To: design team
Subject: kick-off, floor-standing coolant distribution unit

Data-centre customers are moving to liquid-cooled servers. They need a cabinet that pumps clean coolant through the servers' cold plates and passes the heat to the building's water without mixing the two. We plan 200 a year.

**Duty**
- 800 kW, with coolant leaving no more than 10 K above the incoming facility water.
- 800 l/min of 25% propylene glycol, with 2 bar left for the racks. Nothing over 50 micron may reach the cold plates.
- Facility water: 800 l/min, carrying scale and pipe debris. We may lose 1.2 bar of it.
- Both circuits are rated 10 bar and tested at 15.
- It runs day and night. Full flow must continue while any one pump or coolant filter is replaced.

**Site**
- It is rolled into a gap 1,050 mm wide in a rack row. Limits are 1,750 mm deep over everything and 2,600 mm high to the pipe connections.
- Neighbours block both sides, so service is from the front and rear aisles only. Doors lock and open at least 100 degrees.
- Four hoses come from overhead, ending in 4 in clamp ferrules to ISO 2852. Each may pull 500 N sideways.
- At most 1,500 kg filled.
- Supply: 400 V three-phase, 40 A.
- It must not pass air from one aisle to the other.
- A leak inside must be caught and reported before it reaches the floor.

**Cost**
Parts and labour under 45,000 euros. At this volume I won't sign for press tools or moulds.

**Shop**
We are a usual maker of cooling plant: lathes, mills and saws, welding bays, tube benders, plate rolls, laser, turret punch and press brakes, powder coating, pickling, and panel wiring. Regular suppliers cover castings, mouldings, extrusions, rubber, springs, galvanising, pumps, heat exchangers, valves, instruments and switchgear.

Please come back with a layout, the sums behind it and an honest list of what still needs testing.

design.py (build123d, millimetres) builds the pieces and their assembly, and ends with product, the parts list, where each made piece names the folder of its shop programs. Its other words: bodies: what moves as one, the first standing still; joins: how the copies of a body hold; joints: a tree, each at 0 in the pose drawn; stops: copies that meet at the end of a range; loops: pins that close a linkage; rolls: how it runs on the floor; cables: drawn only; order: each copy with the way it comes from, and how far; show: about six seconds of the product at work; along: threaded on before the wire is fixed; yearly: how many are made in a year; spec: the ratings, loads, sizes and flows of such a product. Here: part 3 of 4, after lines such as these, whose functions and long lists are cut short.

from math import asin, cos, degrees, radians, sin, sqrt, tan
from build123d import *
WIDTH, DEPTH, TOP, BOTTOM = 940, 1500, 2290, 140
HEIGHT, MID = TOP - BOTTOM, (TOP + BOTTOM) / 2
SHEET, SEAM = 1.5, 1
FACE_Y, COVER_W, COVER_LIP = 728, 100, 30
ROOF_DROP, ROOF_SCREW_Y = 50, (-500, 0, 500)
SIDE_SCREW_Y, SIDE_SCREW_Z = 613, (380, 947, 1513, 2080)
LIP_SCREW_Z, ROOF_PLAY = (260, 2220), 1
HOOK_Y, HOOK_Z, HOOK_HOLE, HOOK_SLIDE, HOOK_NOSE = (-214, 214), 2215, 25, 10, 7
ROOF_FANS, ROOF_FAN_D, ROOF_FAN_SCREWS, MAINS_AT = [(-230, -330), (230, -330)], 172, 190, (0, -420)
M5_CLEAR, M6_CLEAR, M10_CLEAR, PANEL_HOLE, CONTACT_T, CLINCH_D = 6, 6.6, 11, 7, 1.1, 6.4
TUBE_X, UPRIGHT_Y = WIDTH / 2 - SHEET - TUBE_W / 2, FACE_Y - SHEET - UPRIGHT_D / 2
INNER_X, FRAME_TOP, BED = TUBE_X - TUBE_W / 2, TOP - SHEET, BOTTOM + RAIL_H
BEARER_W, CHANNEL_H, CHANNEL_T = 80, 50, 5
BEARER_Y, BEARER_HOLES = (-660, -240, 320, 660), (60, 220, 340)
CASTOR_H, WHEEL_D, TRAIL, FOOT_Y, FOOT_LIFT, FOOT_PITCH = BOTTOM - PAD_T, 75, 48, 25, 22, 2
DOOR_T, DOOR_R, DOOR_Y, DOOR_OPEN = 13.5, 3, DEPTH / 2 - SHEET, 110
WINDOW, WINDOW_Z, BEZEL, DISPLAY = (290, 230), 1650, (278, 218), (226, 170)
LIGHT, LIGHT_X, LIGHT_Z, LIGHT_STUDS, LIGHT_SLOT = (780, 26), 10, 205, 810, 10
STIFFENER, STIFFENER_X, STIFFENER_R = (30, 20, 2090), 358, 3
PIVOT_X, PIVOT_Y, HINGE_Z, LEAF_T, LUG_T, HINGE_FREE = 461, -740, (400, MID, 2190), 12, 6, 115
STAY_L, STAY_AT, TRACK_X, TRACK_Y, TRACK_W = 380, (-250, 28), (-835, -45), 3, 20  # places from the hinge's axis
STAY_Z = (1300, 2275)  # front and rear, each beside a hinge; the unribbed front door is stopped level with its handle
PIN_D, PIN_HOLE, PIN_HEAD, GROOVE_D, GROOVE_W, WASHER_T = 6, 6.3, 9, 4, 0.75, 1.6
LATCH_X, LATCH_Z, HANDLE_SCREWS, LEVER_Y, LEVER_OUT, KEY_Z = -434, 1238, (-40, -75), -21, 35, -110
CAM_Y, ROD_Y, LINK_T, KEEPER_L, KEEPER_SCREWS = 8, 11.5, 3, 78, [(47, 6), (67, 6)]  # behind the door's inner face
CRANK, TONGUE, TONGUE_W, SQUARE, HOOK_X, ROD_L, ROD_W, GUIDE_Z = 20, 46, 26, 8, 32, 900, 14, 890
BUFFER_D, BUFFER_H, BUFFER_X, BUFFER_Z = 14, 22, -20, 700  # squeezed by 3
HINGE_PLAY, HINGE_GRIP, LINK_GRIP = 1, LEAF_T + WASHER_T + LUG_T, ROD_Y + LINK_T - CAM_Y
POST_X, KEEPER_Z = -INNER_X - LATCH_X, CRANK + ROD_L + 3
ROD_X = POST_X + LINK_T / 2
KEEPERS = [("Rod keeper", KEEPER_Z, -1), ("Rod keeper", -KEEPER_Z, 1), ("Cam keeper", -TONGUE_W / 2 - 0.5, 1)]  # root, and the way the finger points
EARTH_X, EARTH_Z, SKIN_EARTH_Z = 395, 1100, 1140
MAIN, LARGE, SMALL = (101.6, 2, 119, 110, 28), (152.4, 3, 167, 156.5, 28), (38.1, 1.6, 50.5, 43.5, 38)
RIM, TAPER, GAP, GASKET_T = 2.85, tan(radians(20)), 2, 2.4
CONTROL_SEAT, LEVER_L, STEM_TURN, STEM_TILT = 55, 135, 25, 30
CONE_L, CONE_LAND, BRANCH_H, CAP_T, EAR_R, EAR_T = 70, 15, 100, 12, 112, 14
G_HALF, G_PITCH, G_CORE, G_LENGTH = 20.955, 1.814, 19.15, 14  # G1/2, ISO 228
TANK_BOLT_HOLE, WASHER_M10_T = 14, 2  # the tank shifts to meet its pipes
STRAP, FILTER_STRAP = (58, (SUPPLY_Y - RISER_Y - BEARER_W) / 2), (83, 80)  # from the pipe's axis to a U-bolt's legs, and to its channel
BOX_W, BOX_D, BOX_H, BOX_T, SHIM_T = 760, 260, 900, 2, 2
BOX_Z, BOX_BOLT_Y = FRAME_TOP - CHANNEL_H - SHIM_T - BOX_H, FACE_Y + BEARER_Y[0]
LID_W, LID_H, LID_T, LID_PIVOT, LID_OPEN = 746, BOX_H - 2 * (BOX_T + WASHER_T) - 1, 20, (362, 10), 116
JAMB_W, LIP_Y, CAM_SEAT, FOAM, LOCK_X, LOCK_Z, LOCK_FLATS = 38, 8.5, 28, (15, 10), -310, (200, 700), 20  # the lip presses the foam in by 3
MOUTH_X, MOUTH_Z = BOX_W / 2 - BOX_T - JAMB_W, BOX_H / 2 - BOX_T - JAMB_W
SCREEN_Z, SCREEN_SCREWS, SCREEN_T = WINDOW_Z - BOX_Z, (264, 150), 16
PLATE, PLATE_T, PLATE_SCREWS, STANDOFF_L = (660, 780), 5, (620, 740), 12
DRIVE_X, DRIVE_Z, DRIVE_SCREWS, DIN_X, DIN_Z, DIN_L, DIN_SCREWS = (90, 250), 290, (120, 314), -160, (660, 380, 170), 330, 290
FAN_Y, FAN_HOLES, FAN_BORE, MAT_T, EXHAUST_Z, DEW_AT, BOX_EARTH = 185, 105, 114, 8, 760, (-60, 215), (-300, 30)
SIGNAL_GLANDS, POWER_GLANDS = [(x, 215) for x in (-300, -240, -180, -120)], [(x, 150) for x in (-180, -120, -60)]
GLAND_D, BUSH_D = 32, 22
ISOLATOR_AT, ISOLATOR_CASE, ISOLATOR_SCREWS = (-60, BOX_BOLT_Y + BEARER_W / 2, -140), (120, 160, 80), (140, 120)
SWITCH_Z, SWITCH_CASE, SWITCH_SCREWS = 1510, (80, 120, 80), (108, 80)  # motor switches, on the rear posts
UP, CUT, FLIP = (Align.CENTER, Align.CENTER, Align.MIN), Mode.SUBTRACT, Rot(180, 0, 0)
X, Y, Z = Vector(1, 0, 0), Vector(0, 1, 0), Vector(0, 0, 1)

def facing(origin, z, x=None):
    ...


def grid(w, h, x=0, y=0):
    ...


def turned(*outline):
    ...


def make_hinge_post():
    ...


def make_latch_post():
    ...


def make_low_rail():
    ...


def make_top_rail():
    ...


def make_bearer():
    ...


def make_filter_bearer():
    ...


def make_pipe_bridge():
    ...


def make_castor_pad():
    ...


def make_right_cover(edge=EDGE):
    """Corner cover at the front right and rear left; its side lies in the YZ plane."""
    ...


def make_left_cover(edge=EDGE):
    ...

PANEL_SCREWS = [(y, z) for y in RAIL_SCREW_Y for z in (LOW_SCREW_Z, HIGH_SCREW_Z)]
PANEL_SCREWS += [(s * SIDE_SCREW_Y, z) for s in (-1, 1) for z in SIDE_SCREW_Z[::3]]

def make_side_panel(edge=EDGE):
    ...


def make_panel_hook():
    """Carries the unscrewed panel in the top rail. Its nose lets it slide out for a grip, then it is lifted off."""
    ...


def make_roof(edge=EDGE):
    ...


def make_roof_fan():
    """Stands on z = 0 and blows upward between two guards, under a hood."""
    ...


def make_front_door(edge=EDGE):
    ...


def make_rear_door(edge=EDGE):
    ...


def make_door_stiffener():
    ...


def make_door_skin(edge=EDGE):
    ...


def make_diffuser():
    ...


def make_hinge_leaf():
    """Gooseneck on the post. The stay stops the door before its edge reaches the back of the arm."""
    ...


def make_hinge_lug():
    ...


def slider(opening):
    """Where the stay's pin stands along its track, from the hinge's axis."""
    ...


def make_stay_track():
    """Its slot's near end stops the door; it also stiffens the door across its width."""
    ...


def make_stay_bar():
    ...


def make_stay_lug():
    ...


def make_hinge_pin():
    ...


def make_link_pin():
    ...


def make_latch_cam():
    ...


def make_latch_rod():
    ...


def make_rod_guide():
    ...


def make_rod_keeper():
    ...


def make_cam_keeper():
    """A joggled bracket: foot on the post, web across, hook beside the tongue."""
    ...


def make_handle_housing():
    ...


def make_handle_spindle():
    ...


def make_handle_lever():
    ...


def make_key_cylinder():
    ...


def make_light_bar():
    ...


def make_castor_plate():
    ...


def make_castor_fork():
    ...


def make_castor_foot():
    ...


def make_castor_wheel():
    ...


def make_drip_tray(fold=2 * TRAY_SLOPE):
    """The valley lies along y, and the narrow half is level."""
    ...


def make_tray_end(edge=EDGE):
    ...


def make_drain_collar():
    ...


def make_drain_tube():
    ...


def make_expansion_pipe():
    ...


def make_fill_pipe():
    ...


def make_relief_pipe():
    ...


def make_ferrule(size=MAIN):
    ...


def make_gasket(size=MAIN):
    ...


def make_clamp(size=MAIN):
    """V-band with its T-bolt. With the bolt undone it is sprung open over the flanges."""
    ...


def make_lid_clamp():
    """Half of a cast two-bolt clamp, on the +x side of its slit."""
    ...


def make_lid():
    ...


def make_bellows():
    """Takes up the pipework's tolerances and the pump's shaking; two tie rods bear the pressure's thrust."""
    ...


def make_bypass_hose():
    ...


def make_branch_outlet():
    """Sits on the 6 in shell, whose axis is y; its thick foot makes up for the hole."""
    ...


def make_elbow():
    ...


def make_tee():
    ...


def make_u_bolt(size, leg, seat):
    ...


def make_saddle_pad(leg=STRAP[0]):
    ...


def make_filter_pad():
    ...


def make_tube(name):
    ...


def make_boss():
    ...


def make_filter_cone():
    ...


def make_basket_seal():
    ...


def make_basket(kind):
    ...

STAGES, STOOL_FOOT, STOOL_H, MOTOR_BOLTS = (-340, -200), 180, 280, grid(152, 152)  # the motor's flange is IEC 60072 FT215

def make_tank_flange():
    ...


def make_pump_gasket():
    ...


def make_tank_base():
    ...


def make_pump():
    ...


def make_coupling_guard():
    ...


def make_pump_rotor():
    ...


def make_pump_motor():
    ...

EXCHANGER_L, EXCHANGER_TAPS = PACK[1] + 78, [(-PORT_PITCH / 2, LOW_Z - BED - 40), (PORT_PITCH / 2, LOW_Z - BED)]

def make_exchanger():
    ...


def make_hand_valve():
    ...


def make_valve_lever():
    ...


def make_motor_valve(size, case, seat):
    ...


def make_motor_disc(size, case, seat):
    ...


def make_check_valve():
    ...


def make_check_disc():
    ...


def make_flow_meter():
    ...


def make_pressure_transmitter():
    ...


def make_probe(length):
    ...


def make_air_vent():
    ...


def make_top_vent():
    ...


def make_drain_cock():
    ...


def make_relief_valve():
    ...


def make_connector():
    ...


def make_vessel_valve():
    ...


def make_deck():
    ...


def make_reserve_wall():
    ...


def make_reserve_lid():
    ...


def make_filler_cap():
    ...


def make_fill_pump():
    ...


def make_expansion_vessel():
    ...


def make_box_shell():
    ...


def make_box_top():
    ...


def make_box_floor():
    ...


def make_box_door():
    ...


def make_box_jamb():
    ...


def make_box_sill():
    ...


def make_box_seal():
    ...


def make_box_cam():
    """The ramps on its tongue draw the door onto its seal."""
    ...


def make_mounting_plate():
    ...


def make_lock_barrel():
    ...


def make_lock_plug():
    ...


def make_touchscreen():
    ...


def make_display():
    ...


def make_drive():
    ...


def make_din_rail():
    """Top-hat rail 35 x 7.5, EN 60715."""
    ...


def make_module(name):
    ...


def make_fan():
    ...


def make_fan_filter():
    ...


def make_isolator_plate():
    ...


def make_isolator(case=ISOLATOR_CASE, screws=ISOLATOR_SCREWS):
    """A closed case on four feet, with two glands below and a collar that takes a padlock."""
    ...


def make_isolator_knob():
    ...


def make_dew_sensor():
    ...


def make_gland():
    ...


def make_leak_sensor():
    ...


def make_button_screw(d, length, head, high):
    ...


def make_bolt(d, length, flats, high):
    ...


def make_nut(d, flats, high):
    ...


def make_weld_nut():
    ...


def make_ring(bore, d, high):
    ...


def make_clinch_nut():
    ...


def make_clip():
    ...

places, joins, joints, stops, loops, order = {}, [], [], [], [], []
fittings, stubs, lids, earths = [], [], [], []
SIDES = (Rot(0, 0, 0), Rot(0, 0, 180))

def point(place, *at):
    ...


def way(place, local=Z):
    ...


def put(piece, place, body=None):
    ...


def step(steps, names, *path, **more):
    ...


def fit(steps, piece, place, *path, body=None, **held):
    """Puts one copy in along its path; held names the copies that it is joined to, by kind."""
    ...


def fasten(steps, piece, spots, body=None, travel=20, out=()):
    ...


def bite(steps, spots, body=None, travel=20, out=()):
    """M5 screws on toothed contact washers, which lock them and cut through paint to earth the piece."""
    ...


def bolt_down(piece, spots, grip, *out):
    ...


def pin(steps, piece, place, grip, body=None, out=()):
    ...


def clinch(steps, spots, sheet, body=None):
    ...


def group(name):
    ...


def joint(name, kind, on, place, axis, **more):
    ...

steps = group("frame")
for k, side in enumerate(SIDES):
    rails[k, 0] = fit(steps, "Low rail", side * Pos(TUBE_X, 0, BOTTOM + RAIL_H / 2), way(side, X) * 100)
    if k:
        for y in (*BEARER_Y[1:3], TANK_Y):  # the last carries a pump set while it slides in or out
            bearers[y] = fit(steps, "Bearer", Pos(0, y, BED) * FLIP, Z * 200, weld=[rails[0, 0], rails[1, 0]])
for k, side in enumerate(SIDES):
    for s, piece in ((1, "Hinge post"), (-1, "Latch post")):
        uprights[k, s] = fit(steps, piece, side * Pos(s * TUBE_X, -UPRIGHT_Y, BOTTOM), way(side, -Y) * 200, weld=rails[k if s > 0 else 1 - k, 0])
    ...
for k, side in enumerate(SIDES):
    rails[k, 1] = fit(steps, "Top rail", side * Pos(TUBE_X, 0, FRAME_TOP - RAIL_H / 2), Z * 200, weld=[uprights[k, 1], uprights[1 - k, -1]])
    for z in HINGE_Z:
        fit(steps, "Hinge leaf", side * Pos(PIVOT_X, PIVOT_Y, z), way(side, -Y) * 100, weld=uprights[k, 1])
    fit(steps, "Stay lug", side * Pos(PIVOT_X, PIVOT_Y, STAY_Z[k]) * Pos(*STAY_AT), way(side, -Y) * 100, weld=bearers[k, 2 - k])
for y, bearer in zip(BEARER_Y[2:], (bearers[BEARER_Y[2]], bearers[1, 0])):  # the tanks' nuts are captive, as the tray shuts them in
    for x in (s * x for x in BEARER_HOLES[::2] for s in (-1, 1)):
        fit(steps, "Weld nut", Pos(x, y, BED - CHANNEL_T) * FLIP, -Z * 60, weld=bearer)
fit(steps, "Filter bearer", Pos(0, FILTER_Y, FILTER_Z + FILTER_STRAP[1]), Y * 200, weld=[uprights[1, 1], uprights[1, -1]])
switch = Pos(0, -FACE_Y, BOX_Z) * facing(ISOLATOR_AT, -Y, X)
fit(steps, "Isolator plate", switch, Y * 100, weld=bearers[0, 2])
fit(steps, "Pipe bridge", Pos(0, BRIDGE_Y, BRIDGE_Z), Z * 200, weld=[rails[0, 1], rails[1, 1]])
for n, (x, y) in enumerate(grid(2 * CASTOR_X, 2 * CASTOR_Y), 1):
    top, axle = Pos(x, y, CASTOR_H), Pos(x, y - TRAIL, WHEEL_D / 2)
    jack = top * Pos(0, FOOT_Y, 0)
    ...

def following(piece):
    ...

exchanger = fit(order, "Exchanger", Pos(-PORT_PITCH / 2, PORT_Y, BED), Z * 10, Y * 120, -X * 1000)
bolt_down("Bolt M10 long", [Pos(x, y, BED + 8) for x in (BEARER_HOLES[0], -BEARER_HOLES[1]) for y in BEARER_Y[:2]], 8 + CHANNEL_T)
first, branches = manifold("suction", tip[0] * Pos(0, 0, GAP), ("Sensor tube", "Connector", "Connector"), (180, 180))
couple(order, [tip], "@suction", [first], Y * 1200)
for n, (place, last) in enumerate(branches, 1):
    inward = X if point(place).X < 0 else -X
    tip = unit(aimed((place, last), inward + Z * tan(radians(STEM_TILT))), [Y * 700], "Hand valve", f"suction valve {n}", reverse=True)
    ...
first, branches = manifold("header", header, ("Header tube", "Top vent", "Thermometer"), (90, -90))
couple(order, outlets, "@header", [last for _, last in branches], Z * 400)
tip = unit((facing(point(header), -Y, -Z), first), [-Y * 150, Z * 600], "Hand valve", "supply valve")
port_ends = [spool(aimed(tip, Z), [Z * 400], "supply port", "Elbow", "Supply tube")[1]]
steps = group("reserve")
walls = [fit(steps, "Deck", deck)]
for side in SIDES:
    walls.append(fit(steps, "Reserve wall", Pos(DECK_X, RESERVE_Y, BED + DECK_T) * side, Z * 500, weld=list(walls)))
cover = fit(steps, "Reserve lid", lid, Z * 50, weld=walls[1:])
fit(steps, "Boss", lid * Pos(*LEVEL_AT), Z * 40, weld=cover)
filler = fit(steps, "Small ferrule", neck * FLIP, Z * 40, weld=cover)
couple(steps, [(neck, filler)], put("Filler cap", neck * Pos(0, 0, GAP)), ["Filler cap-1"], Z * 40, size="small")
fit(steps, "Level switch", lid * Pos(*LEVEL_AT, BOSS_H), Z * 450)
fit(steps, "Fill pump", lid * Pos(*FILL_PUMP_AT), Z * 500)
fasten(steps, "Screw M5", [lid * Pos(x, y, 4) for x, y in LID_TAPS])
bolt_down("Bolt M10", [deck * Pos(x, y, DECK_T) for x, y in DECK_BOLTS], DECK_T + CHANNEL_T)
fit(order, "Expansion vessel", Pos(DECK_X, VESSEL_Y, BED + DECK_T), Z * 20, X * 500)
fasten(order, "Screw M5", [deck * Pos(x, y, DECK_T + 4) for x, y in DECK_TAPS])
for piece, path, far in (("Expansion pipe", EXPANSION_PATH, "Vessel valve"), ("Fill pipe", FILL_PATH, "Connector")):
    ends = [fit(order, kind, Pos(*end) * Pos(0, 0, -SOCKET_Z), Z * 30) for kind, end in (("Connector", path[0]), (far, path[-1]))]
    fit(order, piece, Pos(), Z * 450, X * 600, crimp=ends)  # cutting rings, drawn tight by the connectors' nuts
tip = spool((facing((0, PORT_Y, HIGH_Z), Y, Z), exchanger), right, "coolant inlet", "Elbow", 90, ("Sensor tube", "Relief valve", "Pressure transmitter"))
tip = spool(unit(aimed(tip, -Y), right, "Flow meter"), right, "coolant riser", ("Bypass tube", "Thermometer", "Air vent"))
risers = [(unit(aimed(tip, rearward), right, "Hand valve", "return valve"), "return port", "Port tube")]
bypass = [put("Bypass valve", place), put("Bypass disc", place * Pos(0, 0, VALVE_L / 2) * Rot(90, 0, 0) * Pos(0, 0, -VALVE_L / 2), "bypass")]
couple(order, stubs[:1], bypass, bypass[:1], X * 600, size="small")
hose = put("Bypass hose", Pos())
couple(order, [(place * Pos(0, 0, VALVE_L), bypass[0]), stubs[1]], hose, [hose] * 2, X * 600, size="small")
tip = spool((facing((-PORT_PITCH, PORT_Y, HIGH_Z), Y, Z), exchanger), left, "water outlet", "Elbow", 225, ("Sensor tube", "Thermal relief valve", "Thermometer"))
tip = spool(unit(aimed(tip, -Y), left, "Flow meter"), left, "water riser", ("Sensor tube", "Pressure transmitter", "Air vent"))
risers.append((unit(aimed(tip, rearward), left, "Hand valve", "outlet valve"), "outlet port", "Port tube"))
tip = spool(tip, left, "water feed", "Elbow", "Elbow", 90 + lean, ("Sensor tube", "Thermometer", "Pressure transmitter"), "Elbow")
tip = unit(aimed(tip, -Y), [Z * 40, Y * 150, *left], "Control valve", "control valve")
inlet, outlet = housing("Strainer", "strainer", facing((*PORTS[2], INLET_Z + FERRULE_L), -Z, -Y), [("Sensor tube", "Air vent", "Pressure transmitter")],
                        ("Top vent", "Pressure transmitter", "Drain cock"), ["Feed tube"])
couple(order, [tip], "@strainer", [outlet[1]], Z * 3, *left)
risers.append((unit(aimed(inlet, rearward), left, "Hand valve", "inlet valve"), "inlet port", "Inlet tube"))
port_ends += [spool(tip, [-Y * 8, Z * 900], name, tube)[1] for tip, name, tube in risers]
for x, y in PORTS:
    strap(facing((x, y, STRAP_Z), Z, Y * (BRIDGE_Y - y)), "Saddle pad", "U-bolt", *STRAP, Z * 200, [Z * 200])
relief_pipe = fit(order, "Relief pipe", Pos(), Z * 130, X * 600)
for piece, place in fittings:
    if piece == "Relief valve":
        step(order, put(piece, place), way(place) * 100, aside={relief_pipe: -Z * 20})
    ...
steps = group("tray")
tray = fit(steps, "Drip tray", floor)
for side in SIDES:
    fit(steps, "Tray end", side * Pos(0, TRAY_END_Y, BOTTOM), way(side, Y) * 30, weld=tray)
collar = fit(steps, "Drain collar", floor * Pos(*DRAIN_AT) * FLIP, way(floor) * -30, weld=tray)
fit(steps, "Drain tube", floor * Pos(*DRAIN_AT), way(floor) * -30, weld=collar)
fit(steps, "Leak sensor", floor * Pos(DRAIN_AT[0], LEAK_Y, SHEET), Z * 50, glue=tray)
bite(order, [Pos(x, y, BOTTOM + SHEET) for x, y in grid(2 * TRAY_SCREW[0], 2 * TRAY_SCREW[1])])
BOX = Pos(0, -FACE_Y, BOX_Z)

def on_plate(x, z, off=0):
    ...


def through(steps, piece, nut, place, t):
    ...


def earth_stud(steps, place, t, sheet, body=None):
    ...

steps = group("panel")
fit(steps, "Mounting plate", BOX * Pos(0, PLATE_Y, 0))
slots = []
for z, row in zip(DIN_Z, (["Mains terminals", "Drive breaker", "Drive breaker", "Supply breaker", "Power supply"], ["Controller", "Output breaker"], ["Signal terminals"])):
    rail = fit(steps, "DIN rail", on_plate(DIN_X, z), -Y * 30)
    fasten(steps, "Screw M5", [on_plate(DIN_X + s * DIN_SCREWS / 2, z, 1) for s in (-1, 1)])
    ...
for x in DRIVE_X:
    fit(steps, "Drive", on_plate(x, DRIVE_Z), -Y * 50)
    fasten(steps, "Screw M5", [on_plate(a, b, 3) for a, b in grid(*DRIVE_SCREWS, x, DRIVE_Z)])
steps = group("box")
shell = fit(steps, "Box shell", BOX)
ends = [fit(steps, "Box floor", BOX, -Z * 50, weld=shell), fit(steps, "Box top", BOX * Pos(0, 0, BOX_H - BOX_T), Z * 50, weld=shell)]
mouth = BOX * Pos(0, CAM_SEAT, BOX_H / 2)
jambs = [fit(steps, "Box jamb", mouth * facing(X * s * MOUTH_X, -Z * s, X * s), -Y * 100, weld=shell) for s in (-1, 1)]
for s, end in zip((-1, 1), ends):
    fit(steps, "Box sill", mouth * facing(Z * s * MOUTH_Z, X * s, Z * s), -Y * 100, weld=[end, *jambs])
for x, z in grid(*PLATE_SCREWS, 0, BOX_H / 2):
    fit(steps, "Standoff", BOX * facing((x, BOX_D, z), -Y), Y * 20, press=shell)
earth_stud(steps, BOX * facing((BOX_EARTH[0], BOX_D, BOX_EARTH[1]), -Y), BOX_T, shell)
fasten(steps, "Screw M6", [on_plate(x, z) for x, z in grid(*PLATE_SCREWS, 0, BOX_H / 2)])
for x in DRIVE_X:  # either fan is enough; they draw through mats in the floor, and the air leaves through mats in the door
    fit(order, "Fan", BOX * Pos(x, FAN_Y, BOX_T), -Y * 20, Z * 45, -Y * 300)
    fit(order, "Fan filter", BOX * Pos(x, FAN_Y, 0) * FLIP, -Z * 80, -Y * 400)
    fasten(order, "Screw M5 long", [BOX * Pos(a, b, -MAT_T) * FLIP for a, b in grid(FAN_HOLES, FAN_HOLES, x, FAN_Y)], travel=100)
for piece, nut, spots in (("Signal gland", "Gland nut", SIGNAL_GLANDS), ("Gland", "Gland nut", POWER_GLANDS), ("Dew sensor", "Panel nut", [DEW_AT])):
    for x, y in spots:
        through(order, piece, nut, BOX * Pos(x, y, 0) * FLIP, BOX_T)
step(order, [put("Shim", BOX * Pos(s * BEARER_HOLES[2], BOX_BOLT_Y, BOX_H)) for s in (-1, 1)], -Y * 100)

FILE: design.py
for level, shim in ((Pos(0, 0, BOX_T), 0), (Pos(0, 0, BOX_H - BOX_T) * Rot(0, 180, 0), SHIM_T)):
    for s in (-1, 1):
        spot = BOX * level * Pos(s * BEARER_HOLES[2], BOX_BOLT_Y, 0)
        bolt_down("Bolt M10", [spot], BOX_T + shim + CHANNEL_T, way(spot, (-s, 0, 0.5)) * 50, -Y * 200)

# The isolator has a case of its own ahead of the box, so that nothing in the box is live when it is off
rotary = [put("Isolator", switch), put("Isolator knob", switch, "isolator")]
step(order, rotary, -Y * 200)
bite(order, [switch * Pos(x, y, 3) for x, y in grid(*ISOLATOR_SCREWS)])
joint("isolator", "hinge", "frame", switch, Z, range=[0, 90], holds_by=rotary)

# Each motor's lead runs through a switch on a rear post, which is locked off before its pump set is freed
leads = []

for n, motor in enumerate(places["Pump motor"], 1):
    s = 1 if point(motor).X > 0 else -1
    post, name = facing((s * INNER_X, UPRIGHT_Y, SWITCH_Z), X * -s, Y * -s), f"motor switch {n}"
    rotary = [put("Motor switch", post), put("Motor switch knob", post, name)]
    step(order, rotary, X * -10 * s, Y * 300)
    bite(order, [post * Pos(x, y, 3) for x, y in grid(*SWITCH_SCREWS)], travel=130, out=[Y * 300])  # in from the rear, past the knob
    joint(name, "hinge", "frame", post, Z, range=[0, 90], holds_by=rotary)
    ends = [point(post, k * SWITCH_CASE[0] / 4, -SWITCH_CASE[1] / 2 - 25, SWITCH_CASE[2] / 2) for k in (-1, 1)]
    leads.append(sorted(ends, key=lambda end: end.Y))

steps = group("box door")
leaf = fit(steps, "Box door", BOX * Pos(0, 0, BOX_H / 2), body="box door")

earth_stud(steps, BOX * facing((-LOCK_X, 0, BOX_H / 2), Y), SHEET, leaf, "box door")
for x in DRIVE_X:
    exhaust = BOX * facing((x, 0, EXHAUST_Z), -Y, X)
    clinch(steps, [exhaust * Pos(a, b, -SHEET) * FLIP for a, b in grid(FAN_HOLES, FAN_HOLES)], leaf, "box door")
    fit(steps, "Fan filter", exhaust, -Y * 30, body="box door")
    fasten(steps, "Screw M5 long", [exhaust * Pos(a, b, MAT_T) for a, b in grid(FAN_HOLES, FAN_HOLES)], "box door", 30)
fit(steps, "Box seal", BOX * Pos(0, SHEET, BOX_H / 2), Y * 40, body="box door", glue=leaf)
hmi = BOX * facing((0, 0, SCREEN_Z), -Y, X)
fit(steps, "Display", hmi, -Y * 20, body="box door", glue=fit(steps, "Touchscreen", hmi, -Y * 60, body="box door"))
fasten(steps, "Screw M5", [hmi * Pos(x, y, -SHEET) * FLIP for x, y in grid(*SCREEN_SCREWS)], "box door")
joint("box door", "hinge", "frame", BOX * Pos(*LID_PIVOT, BOX_H / 2), Z, range=[0, LID_OPEN], holds_by="hand",  # its locks meet the open front door
      after={"front lever": LEVER_OUT, "front latch": 90, "front door": DOOR_OPEN, "box lock 1": 90, "box lock 2": 90})
for n, z in enumerate(LOCK_Z, 1):
    lock, name = BOX * facing((LOCK_X, 0, z), -Y, X), f"box lock {n}"
    barrel = [put("Lock barrel", lock, "box door"), put("Lock plug", lock, name)]
    step(steps, barrel, -Y * 40)
    fasten(steps, "Panel nut", [lock * Pos(0, 0, -SHEET) * FLIP], "box door", 40)
    fit(steps, "Box cam", BOX * Pos(LOCK_X, CAM_SEAT, z), Y * 10, body=name)
    bite(steps, [lock * Pos(0, 0, -CAM_SEAT - LINK_T) * FLIP], name)
    joint(name, "hinge", "box door", lock, Z, range=[0, 90], holds_by=barrel)
step(order, "@box door", X * 20, -Y * 200, turn={"at": point(mouth, -MOUTH_X, 0, 0), "axis": Z, "angle": -2.5})

for end in (BOX * Pos(*LID_PIVOT, 0) * FLIP, BOX * Pos(*LID_PIVOT, BOX_H)):
    fit(order, "Nylon washer", end * Pos(0, 0, -BOX_T - WASHER_T), -Y * 40)
    pin(order, "Link pin", end, LINK_GRIP)

# Baskets and lids go in last, straight from the aisles, as they do in service
for kind, place, cone, (rim, ferrule) in lids:
    outward, seam, lid = way(place), rim * Pos(0, 0, GAP / 2), following("Lid")
    basket = [put(f"{kind} {part}", place) for part in ("basket", "seal")]
    step(order, basket, outward * 600)
    joins.append([basket[1], cone, "press"])
    fit(order, "Large gasket", seam, outward * 300)
    fit(order, "Lid", rim * Pos(0, 0, GAP), outward * 300)
    for half in (seam * Rot(0, 0, 90), seam * Rot(0, 0, -90)):
        fit(order, "Lid clamp", half, way(half, X) * 36, outward * 30, way(half, -X) * 36, outward * 300, clamp=[ferrule, lid])
    ears = [seam * facing((s * EAR_R, EAR_T, 0), Y) for s in (-1, 1)]
    fasten(order, "Bolt M10 long", ears, travel=50)
    fasten(order, "Nut M10", [ear * Pos(0, 0, -2 * EAR_T) * FLIP for ear in ears])

# Covers, doors, roof and panels
for side in SIDES:
    for s, piece in ((1, "Right cover"), (-1, "Left cover")):
        fit(order, piece, side * Pos(s * WIDTH / 2, -FACE_Y, MID), way(side, X) * 100 * s)
        fasten(order, "Screw M5", [side * facing((s * WIDTH / 2, -SIDE_SCREW_Y, z), X * s) for z in SIDE_SCREW_Z[1:3]])
        low, high = (side * facing((s * TUBE_X, -FACE_Y, z), -Y) for z in LIP_SCREW_Z)
        bite(order, [low])
        fasten(order, "Screw M5", [high])
    bond = side * facing((INNER_X, -SIDE_SCREW_Y, EARTH_Z), -X)
    bite(order, [bond])
    earths.append(("frame", point(bond, 0, 0, 3), way(bond)))

for side, end, stay_z in zip(SIDES, ("front", "rear"), STAY_Z):
    name, latch, lever, stay = (f"{end} {part}" for part in ("door", "latch", "lever", "stay"))
    if end == "front":  # a stud on its back earths the skin
        steps = group("skin")
        skin = fit(steps, "Door skin", Pos(0, -DOOR_Y, MID), body=name)
        bond = facing((EARTH_X, -DOOR_Y, SKIN_EARTH_Z), Y)
        fit(steps, "Weld stud", bond, Y * 20, body=name, weld=skin)
    steps, inward, pivot = group(name), way(side, Y), side * Pos(PIVOT_X, PIVOT_Y, 0)
    outside, inside = side * Pos(LATCH_X, -DOOR_Y, LATCH_Z), side * Pos(LATCH_X, SHEET - DOOR_Y, LATCH_Z)
    leaf = fit(steps, name.capitalize(), side * Pos(0, -DOOR_Y, MID), body=name)
    for z in HINGE_Z:
        fit(steps, "Hinge lug", pivot * Pos(0, 0, z + LEAF_T + WASHER_T), inward * 40, body=name, weld=leaf)
    track = fit(steps, "Stay track", pivot * Pos(0, 0, stay_z), inward * 40, body=name, weld=leaf)
    for s in (1, -1):
        fit(steps, "Rod guide", inside * Pos(ROD_X, 0, s * GUIDE_Z) * Rot(0, 90 + 90 * s, 0), inward * 40, body=name, weld=leaf)
    for x in (-STIFFENER_X, STIFFENER_X) if end == "rear" else ():
        fit(steps, "Door stiffener", side * Pos(x, SHEET - DOOR_Y + STIFFENER[1] / 2, MID), inward * 40, body=name, weld=leaf)
    earth_stud(steps, side * facing((EARTH_X, -DOOR_Y, EARTH_Z), Y), SHEET, leaf, name)
    if end == "front":
        studs = [facing((LIGHT_X + s * LIGHT_STUDS / 2, -DOOR_Y, LIGHT_Z), Y) for s in (-1, 1)]
        for place in studs:
            fit(steps, "Stud", place, -Y * 20, body=name, press=leaf)
        step(steps, "@skin", -Y * 40)
        joins.append([skin, leaf, "glue"])  # bonded after both are coated
        fasten(steps, "Nut M6", [bond * Pos(0, 0, SHEET)], name)
        bar = fit(steps, "Light bar", facing((LIGHT_X, SHEET - DOOR_Y, LIGHT_Z), Y, X), Y * 40, body=name)
        fasten(steps, "Nut M6", [place * Pos(0, 0, SHEET + 3) for place in studs], name)
        fit(steps, "Diffuser", facing((LIGHT_X, SHEET - DOOR_Y, LIGHT_Z), -Y, X), -Y * 20, body=name, glue=bar)
    for s in (-1, 1):
        fit(steps, "Door buffer", inside * facing((BUFFER_X, 0, s * BUFFER_Z), Y), inward * 40, body=name, glue=leaf)
    handle = [put("Handle housing", outside, name), put("Handle spindle", outside, latch), put("Handle lever", outside, lever), put("Key cylinder", outside, lever)]
    step(steps, handle, inward * -40)
    bite(steps, [inside * facing((0, 0, z), Y) for z in HANDLE_SCREWS], name)
    fit(steps, "Latch cam", inside * Pos(0, CAM_Y, 0), inward * 30, body=latch)
    bite(steps, [inside * facing((0, CAM_Y + LINK_T, 0), Y)], latch)
    joint(name, "hinge", "frame", pivot * Pos(0, 0, MID), Z, range=[0, DOOR_OPEN], holds_by="hand", after={lever: LEVER_OUT, latch: 90})
    joint(latch, "hinge", name, outside, -Y, range=[0, 90], holds_by="hand", after={lever: LEVER_OUT})
    joint(lever, "hinge", latch, outside * Pos(0, LEVER_Y, 0), -X, range=[0, LEVER_OUT], holds_by="hand")  # the key's catch holds it shut
    for s, rod in ((1, f"{end} upper rod"), (-1, f"{end} lower rod")):
        crank = inside * Pos(0, ROD_Y + LINK_T / 2, s * CRANK)
        eye = crank * Rot(90 - 90 * s, 0, 0)
        guide = point(eye, ROD_X, 0, GUIDE_Z - CRANK)
        step(steps, put("Latch rod", eye, rod), way(eye * Rot(0, -2.5, 0), -Z) * 45, turn={"at": guide, "axis": inward, "angle": -2.5 * s})
        pin(steps, "Link pin", crank * facing((0, LINK_T / 2, 0), Y, X), LINK_GRIP, latch)
        joint(rod, "hinge", latch, crank, Y)
        loops.append({"between": [rod, name], "type": "slot", "at": guide, "axis": inward, "along": Z})
    anchor, runner = (pivot * Pos(*at, stay_z + LINK_T - LINK_GRIP) for at in (STAY_AT, (slider(0), TRACK_Y)))
    fit(steps, "Stay bar", facing(point(anchor), Z, point(runner) - point(anchor)), -Z * 20, body=stay)
    stops.append({"joint": name, "at": DOOR_OPEN, "between": [following("Link pin"), track]})
    pin(steps, "Link pin", runner * FLIP, LINK_GRIP, stay)
    joint(stay, "hinge", "frame", anchor, Z)
    loops.append({"between": [name, stay], "type": "slot", "at": point(runner), "axis": Z, "along": X})
    # Pins and keepers are fitted with the door open; their ways in are drawn round the shut door
    step(order, "@" + name, inward * -200)
    for z in HINGE_Z:
        reach = [way(side, -X) * 68, Z * (-40 if z > EARTH_Z else EARTH_Z - 100 - z), inward * 200]
        fit(order, "Nylon washer", pivot * Pos(0, 0, z + LEAF_T), *reach)
        pin(order, "Hinge pin", pivot * Pos(0, 0, z + HINGE_GRIP), HINGE_GRIP + HINGE_PLAY, out=reach)
    pin(order, "Link pin", anchor * Pos(0, 0, LINK_GRIP), LINK_GRIP, out=[way(side, X) * 60, -Z * 100, inward * 200])
    for piece, root, s in KEEPERS:
        place = inside * Pos(ROD_X, 0, root) * Rot(0, 90 - 90 * s, 0)
        fit(order, piece, place, -Z * s * (250 if piece == "Cam keeper" else 22), way(side, X) * 5, inward * 200, Z * s * 44)
        fasten(order, "Screw M5", [inside * facing((POST_X + LINK_T, y, root + s * z), X) for y, z in KEEPER_SCREWS], out=[inward * 200])

steps = group("roof")
roof = fit(steps, "Roof", Pos(0, 0, TOP))
through(steps, "Gland", "Gland nut", Pos(*MAINS_AT, TOP), SHEET)
for at in ROOF_FANS:  # either fan draws enough air in through the rear door for motor and drives
    spots = [Pos(x, y, TOP) for x, y in grid(ROOF_FAN_SCREWS, ROOF_FAN_SCREWS, *at)]
    clinch(steps, [spot * Pos(0, 0, -SHEET) * FLIP for spot in spots], roof)
    fit(steps, "Roof fan", Pos(*at, TOP), Z * 80)
    fasten(steps, "Screw M5", [spot * Pos(0, 0, 3) for spot in spots])
step(order, "@roof", Z * 200)
first, *others = [Pos(s * TUBE_X, y, TOP) for s in (-1, 1) for y in ROOF_SCREW_Y]
bite(order, [first])
fasten(order, "Screw M5", others)
for n, side in enumerate(SIDES, 1):
    steps, outward = group(f"side {n}"), way(side, X)
    panel = fit(steps, "Side panel", side * Pos(WIDTH / 2, 0, MID))
    for y in HOOK_Y:
        fit(steps, "Panel hook", side * Pos(WIDTH / 2 - SHEET, y, HOOK_Z), outward * -30, weld=panel)
    step(order, f"@side {n}", outward * (HOOK_SLIDE - 1), Z * (HOOK_NOSE + 0.5), outward * 100)
    first, *others = [side * facing((WIDTH / 2, y, z), X) for y, z in PANEL_SCREWS]
    bite(order, [first])
    fasten(order, "Screw M5", others)

# Wiring; each cable carries all the cores of its part, earth too, and a point on a door names its body
# Ducts, ties and ring lugs are left out
cables = []


def cable(d, *run, finish="black rubber"):
    run = [(p[0], Vector(p[1])) if isinstance(p, tuple) and isinstance(p[0], str) else ("frame", Vector(p)) for p in run]
    ways = [(run[min(k + 1, len(run) - 1)][1] - run[max(k - 1, 0)][1]).normalized() for k in range(len(run))]
    cables.append({"d": d, "finish": finish, "through": [[body, at, along] for (body, at), along in zip(run, ways)]})


def into_box(gland, terminal):
    return [point(BOX, *gland, z) for z in (-70, -30, 30)] + [terminal - Z * 40, terminal]


def to_signals():
    gland = SIGNAL_GLANDS[len(cables) % len(SIGNAL_GLANDS)]
    return into_box(gland, Vector(gland[0], signals[1].Y, signals[1].Z))

inlet, *breakers, psu, controller, guard, signals = slots
line, load = (point(switch, s * ISOLATOR_CASE[0] / 4, -ISOLATOR_CASE[1] / 2 - 25, ISOLATOR_CASE[2] / 2) for s in (1, -1))
cable(18, *[(*MAINS_AT, z) for z in (TOP + 30, TOP - 60, 1200, 1100)], line + Y * 100 - Z * 50, line - Z * 40, line)
cable(18, load, load - Z * 40, load + Y * 90 - Z * 40, *into_box(POWER_GLANDS[0], inlet[1])[:3], *[point(BOX, -345, 140, z) for z in (110, 300, 520)], inlet[1] - Z * 40, inlet[1])
for feed, _ in breakers:
    cable(10, inlet[0], inlet[0] + Z * 50, feed + Z * 50, feed)
cable(6, breakers[2][1], breakers[2][1] - Z * 50, psu[1] - Z * 30, psu[1])
cable(6, psu[1] + X * 20, psu[1] + X * 20 - Z * 60, guard[0] + Z * 60, guard[0])
cable(8, controller[1], controller[1] - Z * 40, signals[0] + Z * 40, signals[0])
for k, (x, motor) in enumerate(zip(DRIVE_X, places["Pump motor"])):
    feed, output, side = point(on_plate(x, DRIVE_Z + 145, 60)), point(on_plate(x, DRIVE_Z - 145, 60)), 440 if point(motor).X > 0 else -440
    cable(12, breakers[k][1], breakers[k][1] - Z * 100, feed + Z * 60, feed)
    cable(5, feed - X * 50, feed - X * 50 + Z * 40, controller[0] + X * 80 + Z * 60, controller[0] + X * 80)
    cable(16, leads[k][0], leads[k][0] - Z * 40, (side * 0.9, 600, 1300), *[(side, y, 1260) for y in (500, 350, -250, -350)],
          (side * 0.7, -450, 1265), *into_box(POWER_GLANDS[1 + k], output)[:3], output - Z * 60 - Y * 40, output)
LANES, HARNESS_Z = (-400, -240, -80, 95, 410), 1265  # signal leads run forward between the risers

for piece, tip, out in (("Pressure transmitter", (-6, 0, 62), -X), ("Thermometer", (-6, 0, 56), -X), ("Level switch", (0, 0, 62), Z),
                        ("Flow meter", (190, 0, 85), X), ("Control valve", (190, 0, 110), Z), ("Bypass valve", (80, 28, 45), Y),
                        ("Fill pump", (110, 0, 36), X), ("Leak sensor", (0, 25, 10), Y), ("Roof fan", (0, 0, -55), -Z)):
    for place in places[piece]:
        start = point(place, *tip)
        x, y, z = start + way(place, out) * 25
        lane = min(LANES[3:] if piece == "Leak sensor" or y < -700 else LANES, key=lambda v: abs(v - x))
        up, down = [(lane, y + 30, h) for h in (z + 30, HARNESS_Z - 40, HARNESS_Z)], [(lane, -340, z), (lane, -400, z - 40), (lane, -400, HARNESS_Z + 40)]
        run = up if z < HARNESS_Z - 100 else down if z > HARNESS_Z + 100 else []
        cable(5, start, (x, y, z), (lane, y, z), *run, (lane, -430, HARNESS_Z), *to_signals(), finish="grey rubber")
for start in [point(BOX, x, FAN_Y - 60, 20) for x in DRIVE_X] + [point(BOX, *DEW_AT, 12)]:
    cable(4, start, start + Z * 40 - Y * 20, signals[1] + X * 130 - Z * 40, signals[1] + X * 130)
cable(7, *[("box door", point(hmi, x, 0, -25)) for x in (BEZEL[0] / 2 - 16, 280)], point(BOX, 320, 40, 200), point(BOX, 355, 45, 300), point(BOX, 340, 45, 480), point(BOX, 0, 45, 500), controller[0] + X * 110 + Z * 50, controller[0] + X * 110)
cable(4, ("front door", (LIGHT_X + LIGHT[0] / 2, 8 - DOOR_Y, LIGHT_Z + 19)), ("front door", (400, 8 - DOOR_Y, 800)), (395, -715, 680), (390, -685, 780), (400, -680, 1000), (300, -560, 1240), *to_signals())
box_stud, lid_stud, front_post, rear_post, front_stud, rear_stud = earths
for a, b, via in ((("frame", inlet[1] - X * 20, -Z), box_stud, [point(BOX, -355, 215, z) for z in (500, 140)]),
                  (box_stud, lid_stud, [point(BOX, -345, 200, 45), point(BOX, -320, 60, 45), point(BOX, 250, 50, 60), point(BOX, 360, 50, 200)]),
                  (box_stud, front_post, [*to_signals()[2::-1], (300, -580, 1200)]),
                  (front_post, front_stud, [(400, -665, EARTH_Z - 120)]), (rear_post, rear_stud, [(-400, 665, EARTH_Z - 120)])):
    cable(5, a[:2], (a[0], a[1] + a[2] * 20), *via, (b[0], b[1] + b[2] * 20), b[:2], finish="#7fae1e plastic")
# The 24 V leaves its breaker in four circuits: controller and instruments, the make-up pump, and two for actuators and fans
cable(6, guard[1] - X * 8, guard[1] - X * 8 - Z * 40, controller[1] + X * 90 - Z * 35, controller[1] + X * 90)
cable(8, guard[1] + X * 8, guard[1] + X * 8 - Z * 40, signals[0] + X * 135 + Z * 40, signals[0] + X * 135)
for motor, (_, end) in zip(places["Pump motor"], leads):  # from each motor up to its switch
    cable(16, point(motor, 150, 0, 200), point(motor, 165, 0, 250), (point(motor).X * 1.76, 670, 1320), end - Z * 40, end)


def copies(piece, shape):
    return [place * shape for place in places[piece]]


if __name__ == "__main__":
    assembly = Compound(children=[
        *copies("Hinge post", make_hinge_post()),  # Hinge post
        *copies("Latch post", make_latch_post()),  # Latch post
        *copies("Low rail", make_low_rail()),  # Low rail
        *copies("Top rail", make_top_rail()),  # Top rail
        *copies("Bearer", make_bearer()),  # Bearer
        *copies("Pipe bridge", make_pipe_bridge()),  # Pipe bridge
        *copies("Filter bearer", make_filter_bearer()),  # Filter bearer
        *copies("Isolator plate", make_isolator_plate()),  # Isolator plate
        *copies("Castor pad", make_castor_pad()),  # Castor pad
        *copies("Hinge leaf", make_hinge_leaf()),  # Hinge leaf
        *copies("Rod keeper", make_rod_keeper()),  # Rod keeper
        *copies("Cam keeper", make_cam_keeper()),  # Cam keeper
        *copies("Right cover", make_right_cover()),  # Right cover
        *copies("Left cover", make_left_cover()),  # Left cover
        *copies("Front door", make_front_door()),  # Front door
        *copies("Rod guide", make_rod_guide()),  # Rod guide
        *copies("Hinge lug", make_hinge_lug()),  # Hinge lug
        *copies("Stay track", make_stay_track()),  # Stay track
        *copies("Stay bar", make_stay_bar()),  # Stay bar
        *copies("Stay lug", make_stay_lug()),  # Stay lug
        *copies("Side panel", make_side_panel()),  # Side panel
        *copies("Panel hook", make_panel_hook()),  # Panel hook
        *copies("Roof", make_roof()),  # Roof
        *copies("Door skin", make_door_skin()),  # Door skin
        *copies("Rear door", make_rear_door()),  # Rear door
        *copies("Door stiffener", make_door_stiffener()),  # Door stiffener
        *copies("Latch cam", make_latch_cam()),  # Latch cam
        *copies("Latch rod", make_latch_rod()),  # Latch rod
        *copies("Hinge pin", make_hinge_pin()),  # Hinge pin
        *copies("Link pin", make_link_pin()),  # Link pin
        *copies("Diffuser", make_diffuser()),  # Diffuser
        *copies("Drip tray", make_drip_tray()),  # Drip tray
        *copies("Tray end", make_tray_end()),  # Tray end
        *copies("Drain collar", make_drain_collar()),  # Drain collar
        *copies("Drain tube", make_drain_tube()),  # Drain tube
        *copies("Sensor tube", make_tube("Sensor tube")),  # Sensor tube
        *copies("Filter shell", make_tube("Filter shell")),  # Filter shell
        *copies("Strainer shell", make_tube("Strainer shell")),  # Strainer shell
        *copies("Header tube", make_tube("Header tube")),  # Header tube
        *copies("Riser tube", make_tube("Riser tube")),  # Riser tube
        *copies("Feed tube", make_tube("Feed tube")),  # Feed tube
        *copies("Port tube", make_tube("Port tube")),  # Port tube
        *copies("Inlet tube", make_tube("Inlet tube")),  # Inlet tube
        *copies("Supply tube", make_tube("Supply tube")),  # Supply tube
        *copies("Discharge pipe", make_tube("Discharge pipe")),  # Discharge pipe
        *copies("Long discharge pipe", make_tube("Long discharge pipe")),  # Long discharge pipe
        *copies("Tank nozzle", make_tube("Tank nozzle")),  # Tank nozzle
        *copies("Bypass tube", make_tube("Bypass tube")),  # Bypass tube
        *copies("Tank shell", make_tube("Tank shell")),  # Tank shell
        *copies("Tank base", make_tank_base()),  # Tank base
        *copies("Tank flange", make_tank_flange()),  # Tank flange
        *copies("Boss", make_boss()),  # Boss
        *copies("Expansion pipe", make_expansion_pipe()),  # Expansion pipe
        *copies("Fill pipe", make_fill_pipe()),  # Fill pipe
        *copies("Relief pipe", make_relief_pipe()),  # Relief pipe
        *copies("Deck", make_deck()),  # Deck
        *copies("Reserve wall", make_reserve_wall()),  # Reserve wall
        *copies("Reserve lid", make_reserve_lid()),  # Reserve lid
        *copies("Pump gasket", make_pump_gasket()),  # Pump gasket
        *copies("Saddle pad", make_saddle_pad()),  # Saddle pad
        *copies("Filter pad", make_filter_pad()),  # Filter pad
        *copies("Box shell", make_box_shell()),  # Box shell
        *copies("Box floor", make_box_floor()),  # Box floor
        *copies("Box top", make_box_top()),  # Box top
        *copies("Box door", make_box_door()),  # Box door
        *copies("Box jamb", make_box_jamb()),  # Box jamb
        *copies("Box sill", make_box_sill()),  # Box sill
        *copies("Mounting plate", make_mounting_plate()),  # Mounting plate
        *copies("Castor plate", make_castor_plate()),  # Castor plate
        *copies("Castor fork", make_castor_fork()),  # Castor fork
        *copies("Castor wheel", make_castor_wheel()),  # Castor wheel
        *copies("Castor foot", make_castor_foot()),  # Castor foot
        *copies("Handle housing", make_handle_housing()),  # Handle housing
        *copies("Handle spindle", make_handle_spindle()),  # Handle spindle
        *copies("Handle lever", make_handle_lever()),  # Handle lever
        *copies("Key cylinder", make_key_cylinder()),  # Key cylinder
        *copies("Door buffer", turned((0, 0), (BUFFER_D / 2, 0), (BUFFER_D / 2, BUFFER_H), (0, BUFFER_H))),  # Door buffer
        *copies("Light bar", make_light_bar()),  # Light bar
        *copies("Exchanger", make_exchanger()),  # Exchanger
        *copies("Pump", make_pump()),  # Pump
        *copies("Pump rotor", make_pump_rotor()),  # Pump rotor
        *copies("Coupling guard", make_coupling_guard()),  # Coupling guard
        *copies("Pump motor", make_pump_motor()),  # Pump motor
        *copies("Ferrule", make_ferrule()),  # Ferrule
        *copies("Gasket", make_gasket()),  # Gasket
        *copies("Clamp", make_clamp()),  # Clamp
        *copies("Large ferrule", make_ferrule(LARGE)),  # Large ferrule
        *copies("Large gasket", make_gasket(LARGE)),  # Large gasket

        *copies("Lid", make_lid()),  # Lid
        *copies("Lid clamp", make_lid_clamp()),  # Lid clamp
        *copies("Small ferrule", make_ferrule(SMALL)),  # Small ferrule
        *copies("Small gasket", make_gasket(SMALL)),  # Small gasket
        *copies("Small clamp", make_clamp(SMALL)),  # Small clamp
        *copies("Elbow", make_elbow()),  # Elbow
        *copies("Tee", make_tee()),  # Tee
        *copies("Filter cone", make_filter_cone()),  # Filter cone
        *copies("Branch outlet", make_branch_outlet()),  # Branch outlet
        *copies("Bellows", make_bellows()),  # Bellows
        *copies("Bypass hose", make_bypass_hose()),  # Bypass hose
        *copies("Filter basket", make_basket("Filter")),  # Filter basket
        *copies("Filter seal", make_basket_seal()),  # Filter seal
        *copies("Strainer basket", make_basket("Strainer")),  # Strainer basket
        *copies("Strainer seal", make_basket_seal()),  # Strainer seal
        *copies("Hand valve", make_hand_valve()),  # Hand valve
        *copies("Valve lever", make_valve_lever()),  # Valve lever
        *copies("Control valve", make_motor_valve(MAIN, 130, CONTROL_SEAT)),  # Control valve
        *copies("Control disc", make_motor_disc(MAIN, 130, CONTROL_SEAT)),  # Control disc
        *copies("Bypass valve", make_motor_valve(SMALL, 70, SMALL[0] - 2 * SMALL[1])),  # Bypass valve
        *copies("Bypass disc", make_motor_disc(SMALL, 70, SMALL[0] - 2 * SMALL[1])),  # Bypass disc
        *copies("Check valve", make_check_valve()),  # Check valve
        *copies("Check disc", make_check_disc()),  # Check disc
        *copies("Flow meter", make_flow_meter()),  # Flow meter
        *copies("U-bolt", make_u_bolt(MAIN, *STRAP)),  # U-bolt

        *copies("Large U-bolt", make_u_bolt(LARGE, *FILTER_STRAP)),  # Large U-bolt
        *copies("Pressure transmitter", make_pressure_transmitter()),  # Pressure transmitter
        *copies("Thermometer", make_probe(60)),  # Thermometer
        *copies("Level switch", make_probe(400)),  # Level switch
        *copies("Air vent", make_air_vent()),  # Air vent
        *copies("Top vent", make_top_vent()),  # Top vent
        *copies("Drain cock", make_drain_cock()),  # Drain cock
        *copies("Relief valve", make_relief_valve()),  # Relief valve
        *copies("Thermal relief valve", make_relief_valve()),  # Thermal relief valve
        *copies("Connector", make_connector()),  # Connector
        *copies("Vessel valve", make_vessel_valve()),  # Vessel valve
        *copies("Filler cap", make_filler_cap()),  # Filler cap
        *copies("Fill pump", make_fill_pump()),  # Fill pump
        *copies("Expansion vessel", make_expansion_vessel()),  # Expansion vessel
        *copies("Leak sensor", make_leak_sensor()),  # Leak sensor
        *copies("Touchscreen", make_touchscreen()),  # Touchscreen
        *copies("Display", make_display()),  # Display
        *copies("Drive", make_drive()),  # Drive
        *copies("DIN rail", make_din_rail()),  # DIN rail
        *copies("Mains terminals", make_module("Mains terminals")),  # Mains terminals
        *copies("Signal terminals", make_module("Signal terminals")),  # Signal terminals
        *copies("Drive breaker", make_module("Drive breaker")),  # Drive breaker
        *copies("Supply breaker", make_module("Supply breaker")),  # Supply breaker
        *copies("Power supply", make_module("Power supply")),  # Power supply
        *copies("Controller", make_module("Controller")),  # Controller
        *copies("Output breaker", make_module("Output breaker")),  # Output breaker
        *copies("Fan", make_fan()),  # Fan
        *copies("Fan filter", make_fan_filter()),  # Fan filter
        *copies("Roof fan", make_roof_fan()),  # Roof fan
        *copies("Isolator", make_isolator()),  # Isolator
        *copies("Isolator knob", make_isolator_knob()),  # Isolator knob
        *copies("Motor switch", make_isolator(SWITCH_CASE, SWITCH_SCREWS)),  # Motor switch
        *copies("Motor switch knob", make_isolator_knob()),  # Motor switch knob
        *copies("Dew sensor", make_dew_sensor()),  # Dew sensor
        *copies("Gland", make_gland()),  # Gland
        *copies("Signal gland", make_gland()),  # Signal gland
        *copies("Gland nut", make_nut(GLAND_D, 40, 6)),  # Gland nut
        *copies("Panel nut", make_nut(BUSH_D, 27, 5)),  # Panel nut
        *copies("Lock barrel", make_lock_barrel()),  # Lock barrel
        *copies("Lock plug", make_lock_plug()),  # Lock plug
        *copies("Box cam", make_box_cam()),  # Box cam
        *copies("Box seal", make_box_seal()),  # Box seal
        *copies("Screw M5", make_button_screw(5, 12, 9.5, 2.75)),  # Screw M5
        *copies("Screw M5 long", make_button_screw(5, 20, 9.5, 2.75)),  # Screw M5 long
        *copies("Screw M6", make_button_screw(6, 12, 10.5, 3.3)),  # Screw M6
        *copies("Bolt M8", make_bolt(8, 16, 13, 5.3)),  # Bolt M8
        *copies("Bolt M10", make_bolt(10, 25, 16, 6.4)),  # Bolt M10
        *copies("Bolt M10 long", make_bolt(10, 45, 16, 6.4)),  # Bolt M10 long
        *copies("Bolt M12", make_bolt(12, 35, 18, 7.5)),  # Bolt M12
        *copies("Nut M6", make_nut(6, 10, 5.2)),  # Nut M6
        *copies("Nut M10", make_nut(10, 16, 11.4)),  # Nut M10
        *copies("Nylon washer", make_ring(6.4, 12, WASHER_T)),  # Nylon washer
        *copies("Contact washer", make_ring(5.1, 12.2, CONTACT_T)),  # Contact washer
        *copies("Shim", make_ring(10.5, 20, SHIM_T)),  # Shim
        *copies("Washer M10", make_ring(10.5, 20, WASHER_M10_T)),  # Washer M10
        *copies("Clip", make_clip()),  # Clip
        *copies("Stud", turned((0, 0), (3, 0), (3, 12), (0, 12))),  # Stud
        *copies("Weld stud", turned((0, 0), (3, 0), (3, 12), (0, 12))),  # Weld stud
        *copies("Weld nut", make_weld_nut()),  # Weld nut
        *copies("Clinch nut", make_clinch_nut()),  # Clinch nut
        *copies("Standoff", make_ring(6, 8.7, STANDOFF_L)),  # Standoff
    ])

# Materials, finishes and bought units. The welded 316 is 316L
S235, C45, DC01, S304, S316, EPDM = "mild steel S235", "steel C45", "steel DC01", "stainless steel 304", "stainless steel 316", "rubber EPDM"
DARK, GREY, BLACK, LIGHT_GREY = "#37383b paint", "#56575a paint", "#232324 paint", "#c9cbc8 paint"
STEEL, ZINC, RUBBER = "stainless steel", "zinc steel", "black rubber"
CASTOR, HANDLE = "levelling swivel castor 75, 750 kg", "swing handle with key cylinder"
PUMP = "multistage immersion pump 900 l/min 3.4 bar"
FILTER, STRAINER = "pleated basket 6 in, 50 micron, 0.35 m2, Cv 160", "basket 6 in, 270 micron, Cv 220"
HAND_VALVE, CHECK_VALVE = "butterfly valve 4 in with notched lever, EPDM seat, Cv 800", "spring disc check valve 4 in, Cv 320"
CONTROL_VALVE = "butterfly control valve 4 in with reduced seat and geared actuator 24 V 20 W, EPDM seat, Cv 120"
BYPASS_VALVE = "butterfly valve 1.5 in with geared actuator 24 V 6 W, EPDM seat"
SCREEN, BOX_LOCK = "touchscreen panel 11 in, 24 V 12 W", "quarter-turn lock M22"
ISOLATOR = "enclosed padlockable rotary isolator switch with detent, IP65, 3 poles, 400 V 40 A"
MOTOR_SWITCH = "enclosed padlockable rotary motor switch with detent, IP65, 3 poles, 400 V 25 A"


def made(material, finish):
    return {"material": material, "finish": finish}


def bought(name, finish=STEEL, material=S316, grams=None, threads=None):
    return {key: value for key, value in dict(bought=name, finish=finish, material=material, grams=grams, threads=threads).items() if value}


def thread(d, pitch, start, end, male=True):
    return {"male": male, "d": d, "pitch": pitch, "from": start, "to": end}


def tapped(d, start, run):
    return thread(d, {5: 0.8, 12: 1.75}[d], start, Vector(start) + run, False)


def bush(d):
    return [thread(d, 1.5, (0, 0, 0), (0, 0, -12))]


def g_port(start, inward):
    return thread(G_HALF, G_PITCH, start, Vector(start) + inward * (G_LENGTH + 2), False)


def legs(leg, seat):
    return [thread(10, 1.5, (seat + 24, s * leg, 0), (seat - 9, s * leg, 0)) for s in (-1, 1)]


G_STUD = [thread(G_HALF, G_PITCH, (0, 0, 0), (0, 0, -G_LENGTH))]
PIECES = {
    "Hinge post": made(S235, GREY),
    "Latch post": made(S235, GREY),
    "Low rail": made(S235, GREY),
    "Top rail": made(S235, GREY),
    "Bearer": made(S235, GREY),
    "Pipe bridge": made(S235, GREY),
    "Castor pad": made(S235, GREY),
    "Hinge leaf": made(S235, GREY),
    "Rod keeper": made(C45, ZINC),
    "Cam keeper": made(S235, ZINC),
    "Right cover": made(DC01, GREY),
    "Left cover": made(DC01, GREY),
    "Front door": made(DC01, GREY),
    "Rod guide": made(DC01, GREY),
    "Hinge lug": made(S235, GREY),
    "Side panel": made(DC01, DARK),
    "Roof": made(DC01, DARK),
    "Door skin": made(DC01, DARK),
    "Rear door": made(DC01, GREY),
    "Latch cam": made(C45, ZINC),
    "Latch rod": made(C45, ZINC),
    "Hinge pin": made("stainless steel 303", STEEL),
    "Link pin": made("stainless steel 303", STEEL),
    "Diffuser": made("acrylic", "white plastic"),
    "Drip tray": made(S304, STEEL),
    "Tray end": made(S304, STEEL),
    "Drain collar": made(S304, STEEL),
    "Drain tube": made(S304, STEEL),
    "Sensor tube": made(S316, STEEL),
    "Filter shell": made(S316, STEEL),
    "Riser tube": made(S316, STEEL),
    "Feed tube": made(S316, STEEL),
    "Port tube": made(S316, STEEL),
    "Tank nozzle": made(S316, STEEL),
    "Bypass tube": made(S316, STEEL),
    "Tank shell": made(S316, STEEL),
    "Tank base": made(S316, STEEL),
    "Tank flange": made(S316, STEEL),
    "Boss": made(S316, STEEL),
    "Expansion pipe": made(S316, STEEL),
    "Fill pipe": made(S316, STEEL),
    "Deck": made(S316, STEEL),
    "Reserve wall": made(S316, STEEL),
    "Reserve lid": made(S316, STEEL),
    "Pump gasket": made(EPDM, RUBBER),
    "Saddle pad": made(EPDM, RUBBER),
    "Box shell": made(DC01, LIGHT_GREY),
    "Box floor": made(DC01, LIGHT_GREY),
    "Box top": made(DC01, LIGHT_GREY),
    "Box door": made(DC01, LIGHT_GREY),
    "Box jamb": made(DC01, LIGHT_GREY),
    "Mounting plate": made(S235, ZINC),
    "Stay track": made(S235, GREY),
    "Stay bar": made(S235, ZINC),
    "Stay lug": made(S235, GREY),
    "Filter bearer": made(S235, GREY),
    "Isolator plate": made(S235, GREY),
    "Panel hook": made(S235, DARK),
    "Door stiffener": made(S235, GREY),
    "Box sill": made(DC01, LIGHT_GREY),
    "Filter pad": made(EPDM, RUBBER),
    "Strainer shell": made(S316, STEEL),
    "Header tube": made(S316, STEEL),
    "Inlet tube": made(S316, STEEL),
    "Supply tube": made(S316, STEEL),
    "Relief pipe": made(S316, STEEL),
    "Discharge pipe": made(S316, STEEL),
    "Long discharge pipe": made(S316, STEEL),
    "Castor plate": bought(CASTOR, "dark grey paint", S235, 450),
    "Castor fork": bought(CASTOR, BLACK, "aluminium A380", 1200, [thread(16, FOOT_PITCH, (0, FOOT_Y, -30), (0, FOOT_Y, -96), False)]),
    "Castor wheel": bought(CASTOR, "black plastic", "PA6", 160),
    "Castor foot": bought(CASTOR, BLACK, S235, 200, [thread(16, FOOT_PITCH, (0, 0, -32), (0, 0, -96))]),
    "Handle housing": bought(HANDLE, BLACK, "zinc", 220, [tapped(5, (0, 0, z), -Y * 11) for z in HANDLE_SCREWS]),
    "Handle spindle": bought(HANDLE, BLACK, "zinc", 30, [tapped(5, (0, SHEET + CAM_Y + LINK_T, 0), -Y * 13)]),
    "Handle lever": bought(HANDLE, BLACK, "zinc", 150),
    "Key cylinder": bought(HANDLE, "chrome", "brass C360", 25),
    "Door buffer": bought("self-adhesive EPDM buffer 14 x 22, 40 Shore A", RUBBER, EPDM),
    "Light bar": bought("LED light bar 24 V 10 W", "white plastic", "PC", 250),
    "Exchanger": bought("copper-brazed plate heat exchanger, 150 plates, 30 m2, 900 kW, 16 bar, Cv 95", STEEL, S316, 135000,
                        [g_port((x, -EXCHANGER_L, z), Y) for x, z in EXCHANGER_TAPS]),
    "Pump": bought(PUMP, STEEL, S316, 38000),
    "Pump rotor": bought(PUMP, STEEL, S316, 5000),
    "Coupling guard": bought(PUMP, STEEL, S304),
    "Pump motor": bought("flange motor IEC 132 FT215, 400 V 7.5 kW, 2900 rpm", "#1f4f8f paint", "aluminium A380", 55000, [tapped(12, (x, y, 0), Z * 19) for x, y in MOTOR_BOLTS]),
    "Ferrule": bought("weld ferrule 4 in, ISO 2852"),
    "Gasket": bought("EPDM clamp gasket 4 in, ISO 2852", RUBBER, EPDM),
    "Clamp": bought("V-band clamp with T-bolt, 4 in, ISO 2852", STEEL, S304) | {"flexible": True},
    "Large ferrule": bought("weld ferrule 6 in, ASME BPE"),
    "Large gasket": bought("EPDM clamp gasket 6 in, ASME BPE", RUBBER, EPDM),
    "Lid": bought("solid end cap 6 in, ASME BPE"),
    "Lid clamp": bought("half of a two-bolt high-pressure clamp 6 in, ASME BPE, 20 bar", STEEL, S304),
    "Small ferrule": bought("weld ferrule 1.5 in, ISO 2852"),
    "Small gasket": bought("EPDM clamp gasket 1.5 in, ISO 2852", RUBBER, EPDM),
    "Small clamp": bought("V-band clamp with T-bolt, 1.5 in, ISO 2852", STEEL, S304) | {"flexible": True},
    "Elbow": bought("weld elbow 101.6 x 2, R100"),
    "Tee": bought("weld tee 101.6 x 2"),
    "Filter cone": bought("weld reducer 152.4 x 101.6"),
    "Branch outlet": bought("reinforced weld-on branch outlet 152.4 x 101.6"),
    "Bellows": bought("tied bellows 4 in, clamp ends, 16 bar, float 5", grams=3800),
    "Bypass hose": bought("braided stainless hose 1.5 in, clamp ends, 25 bar", grams=2600),
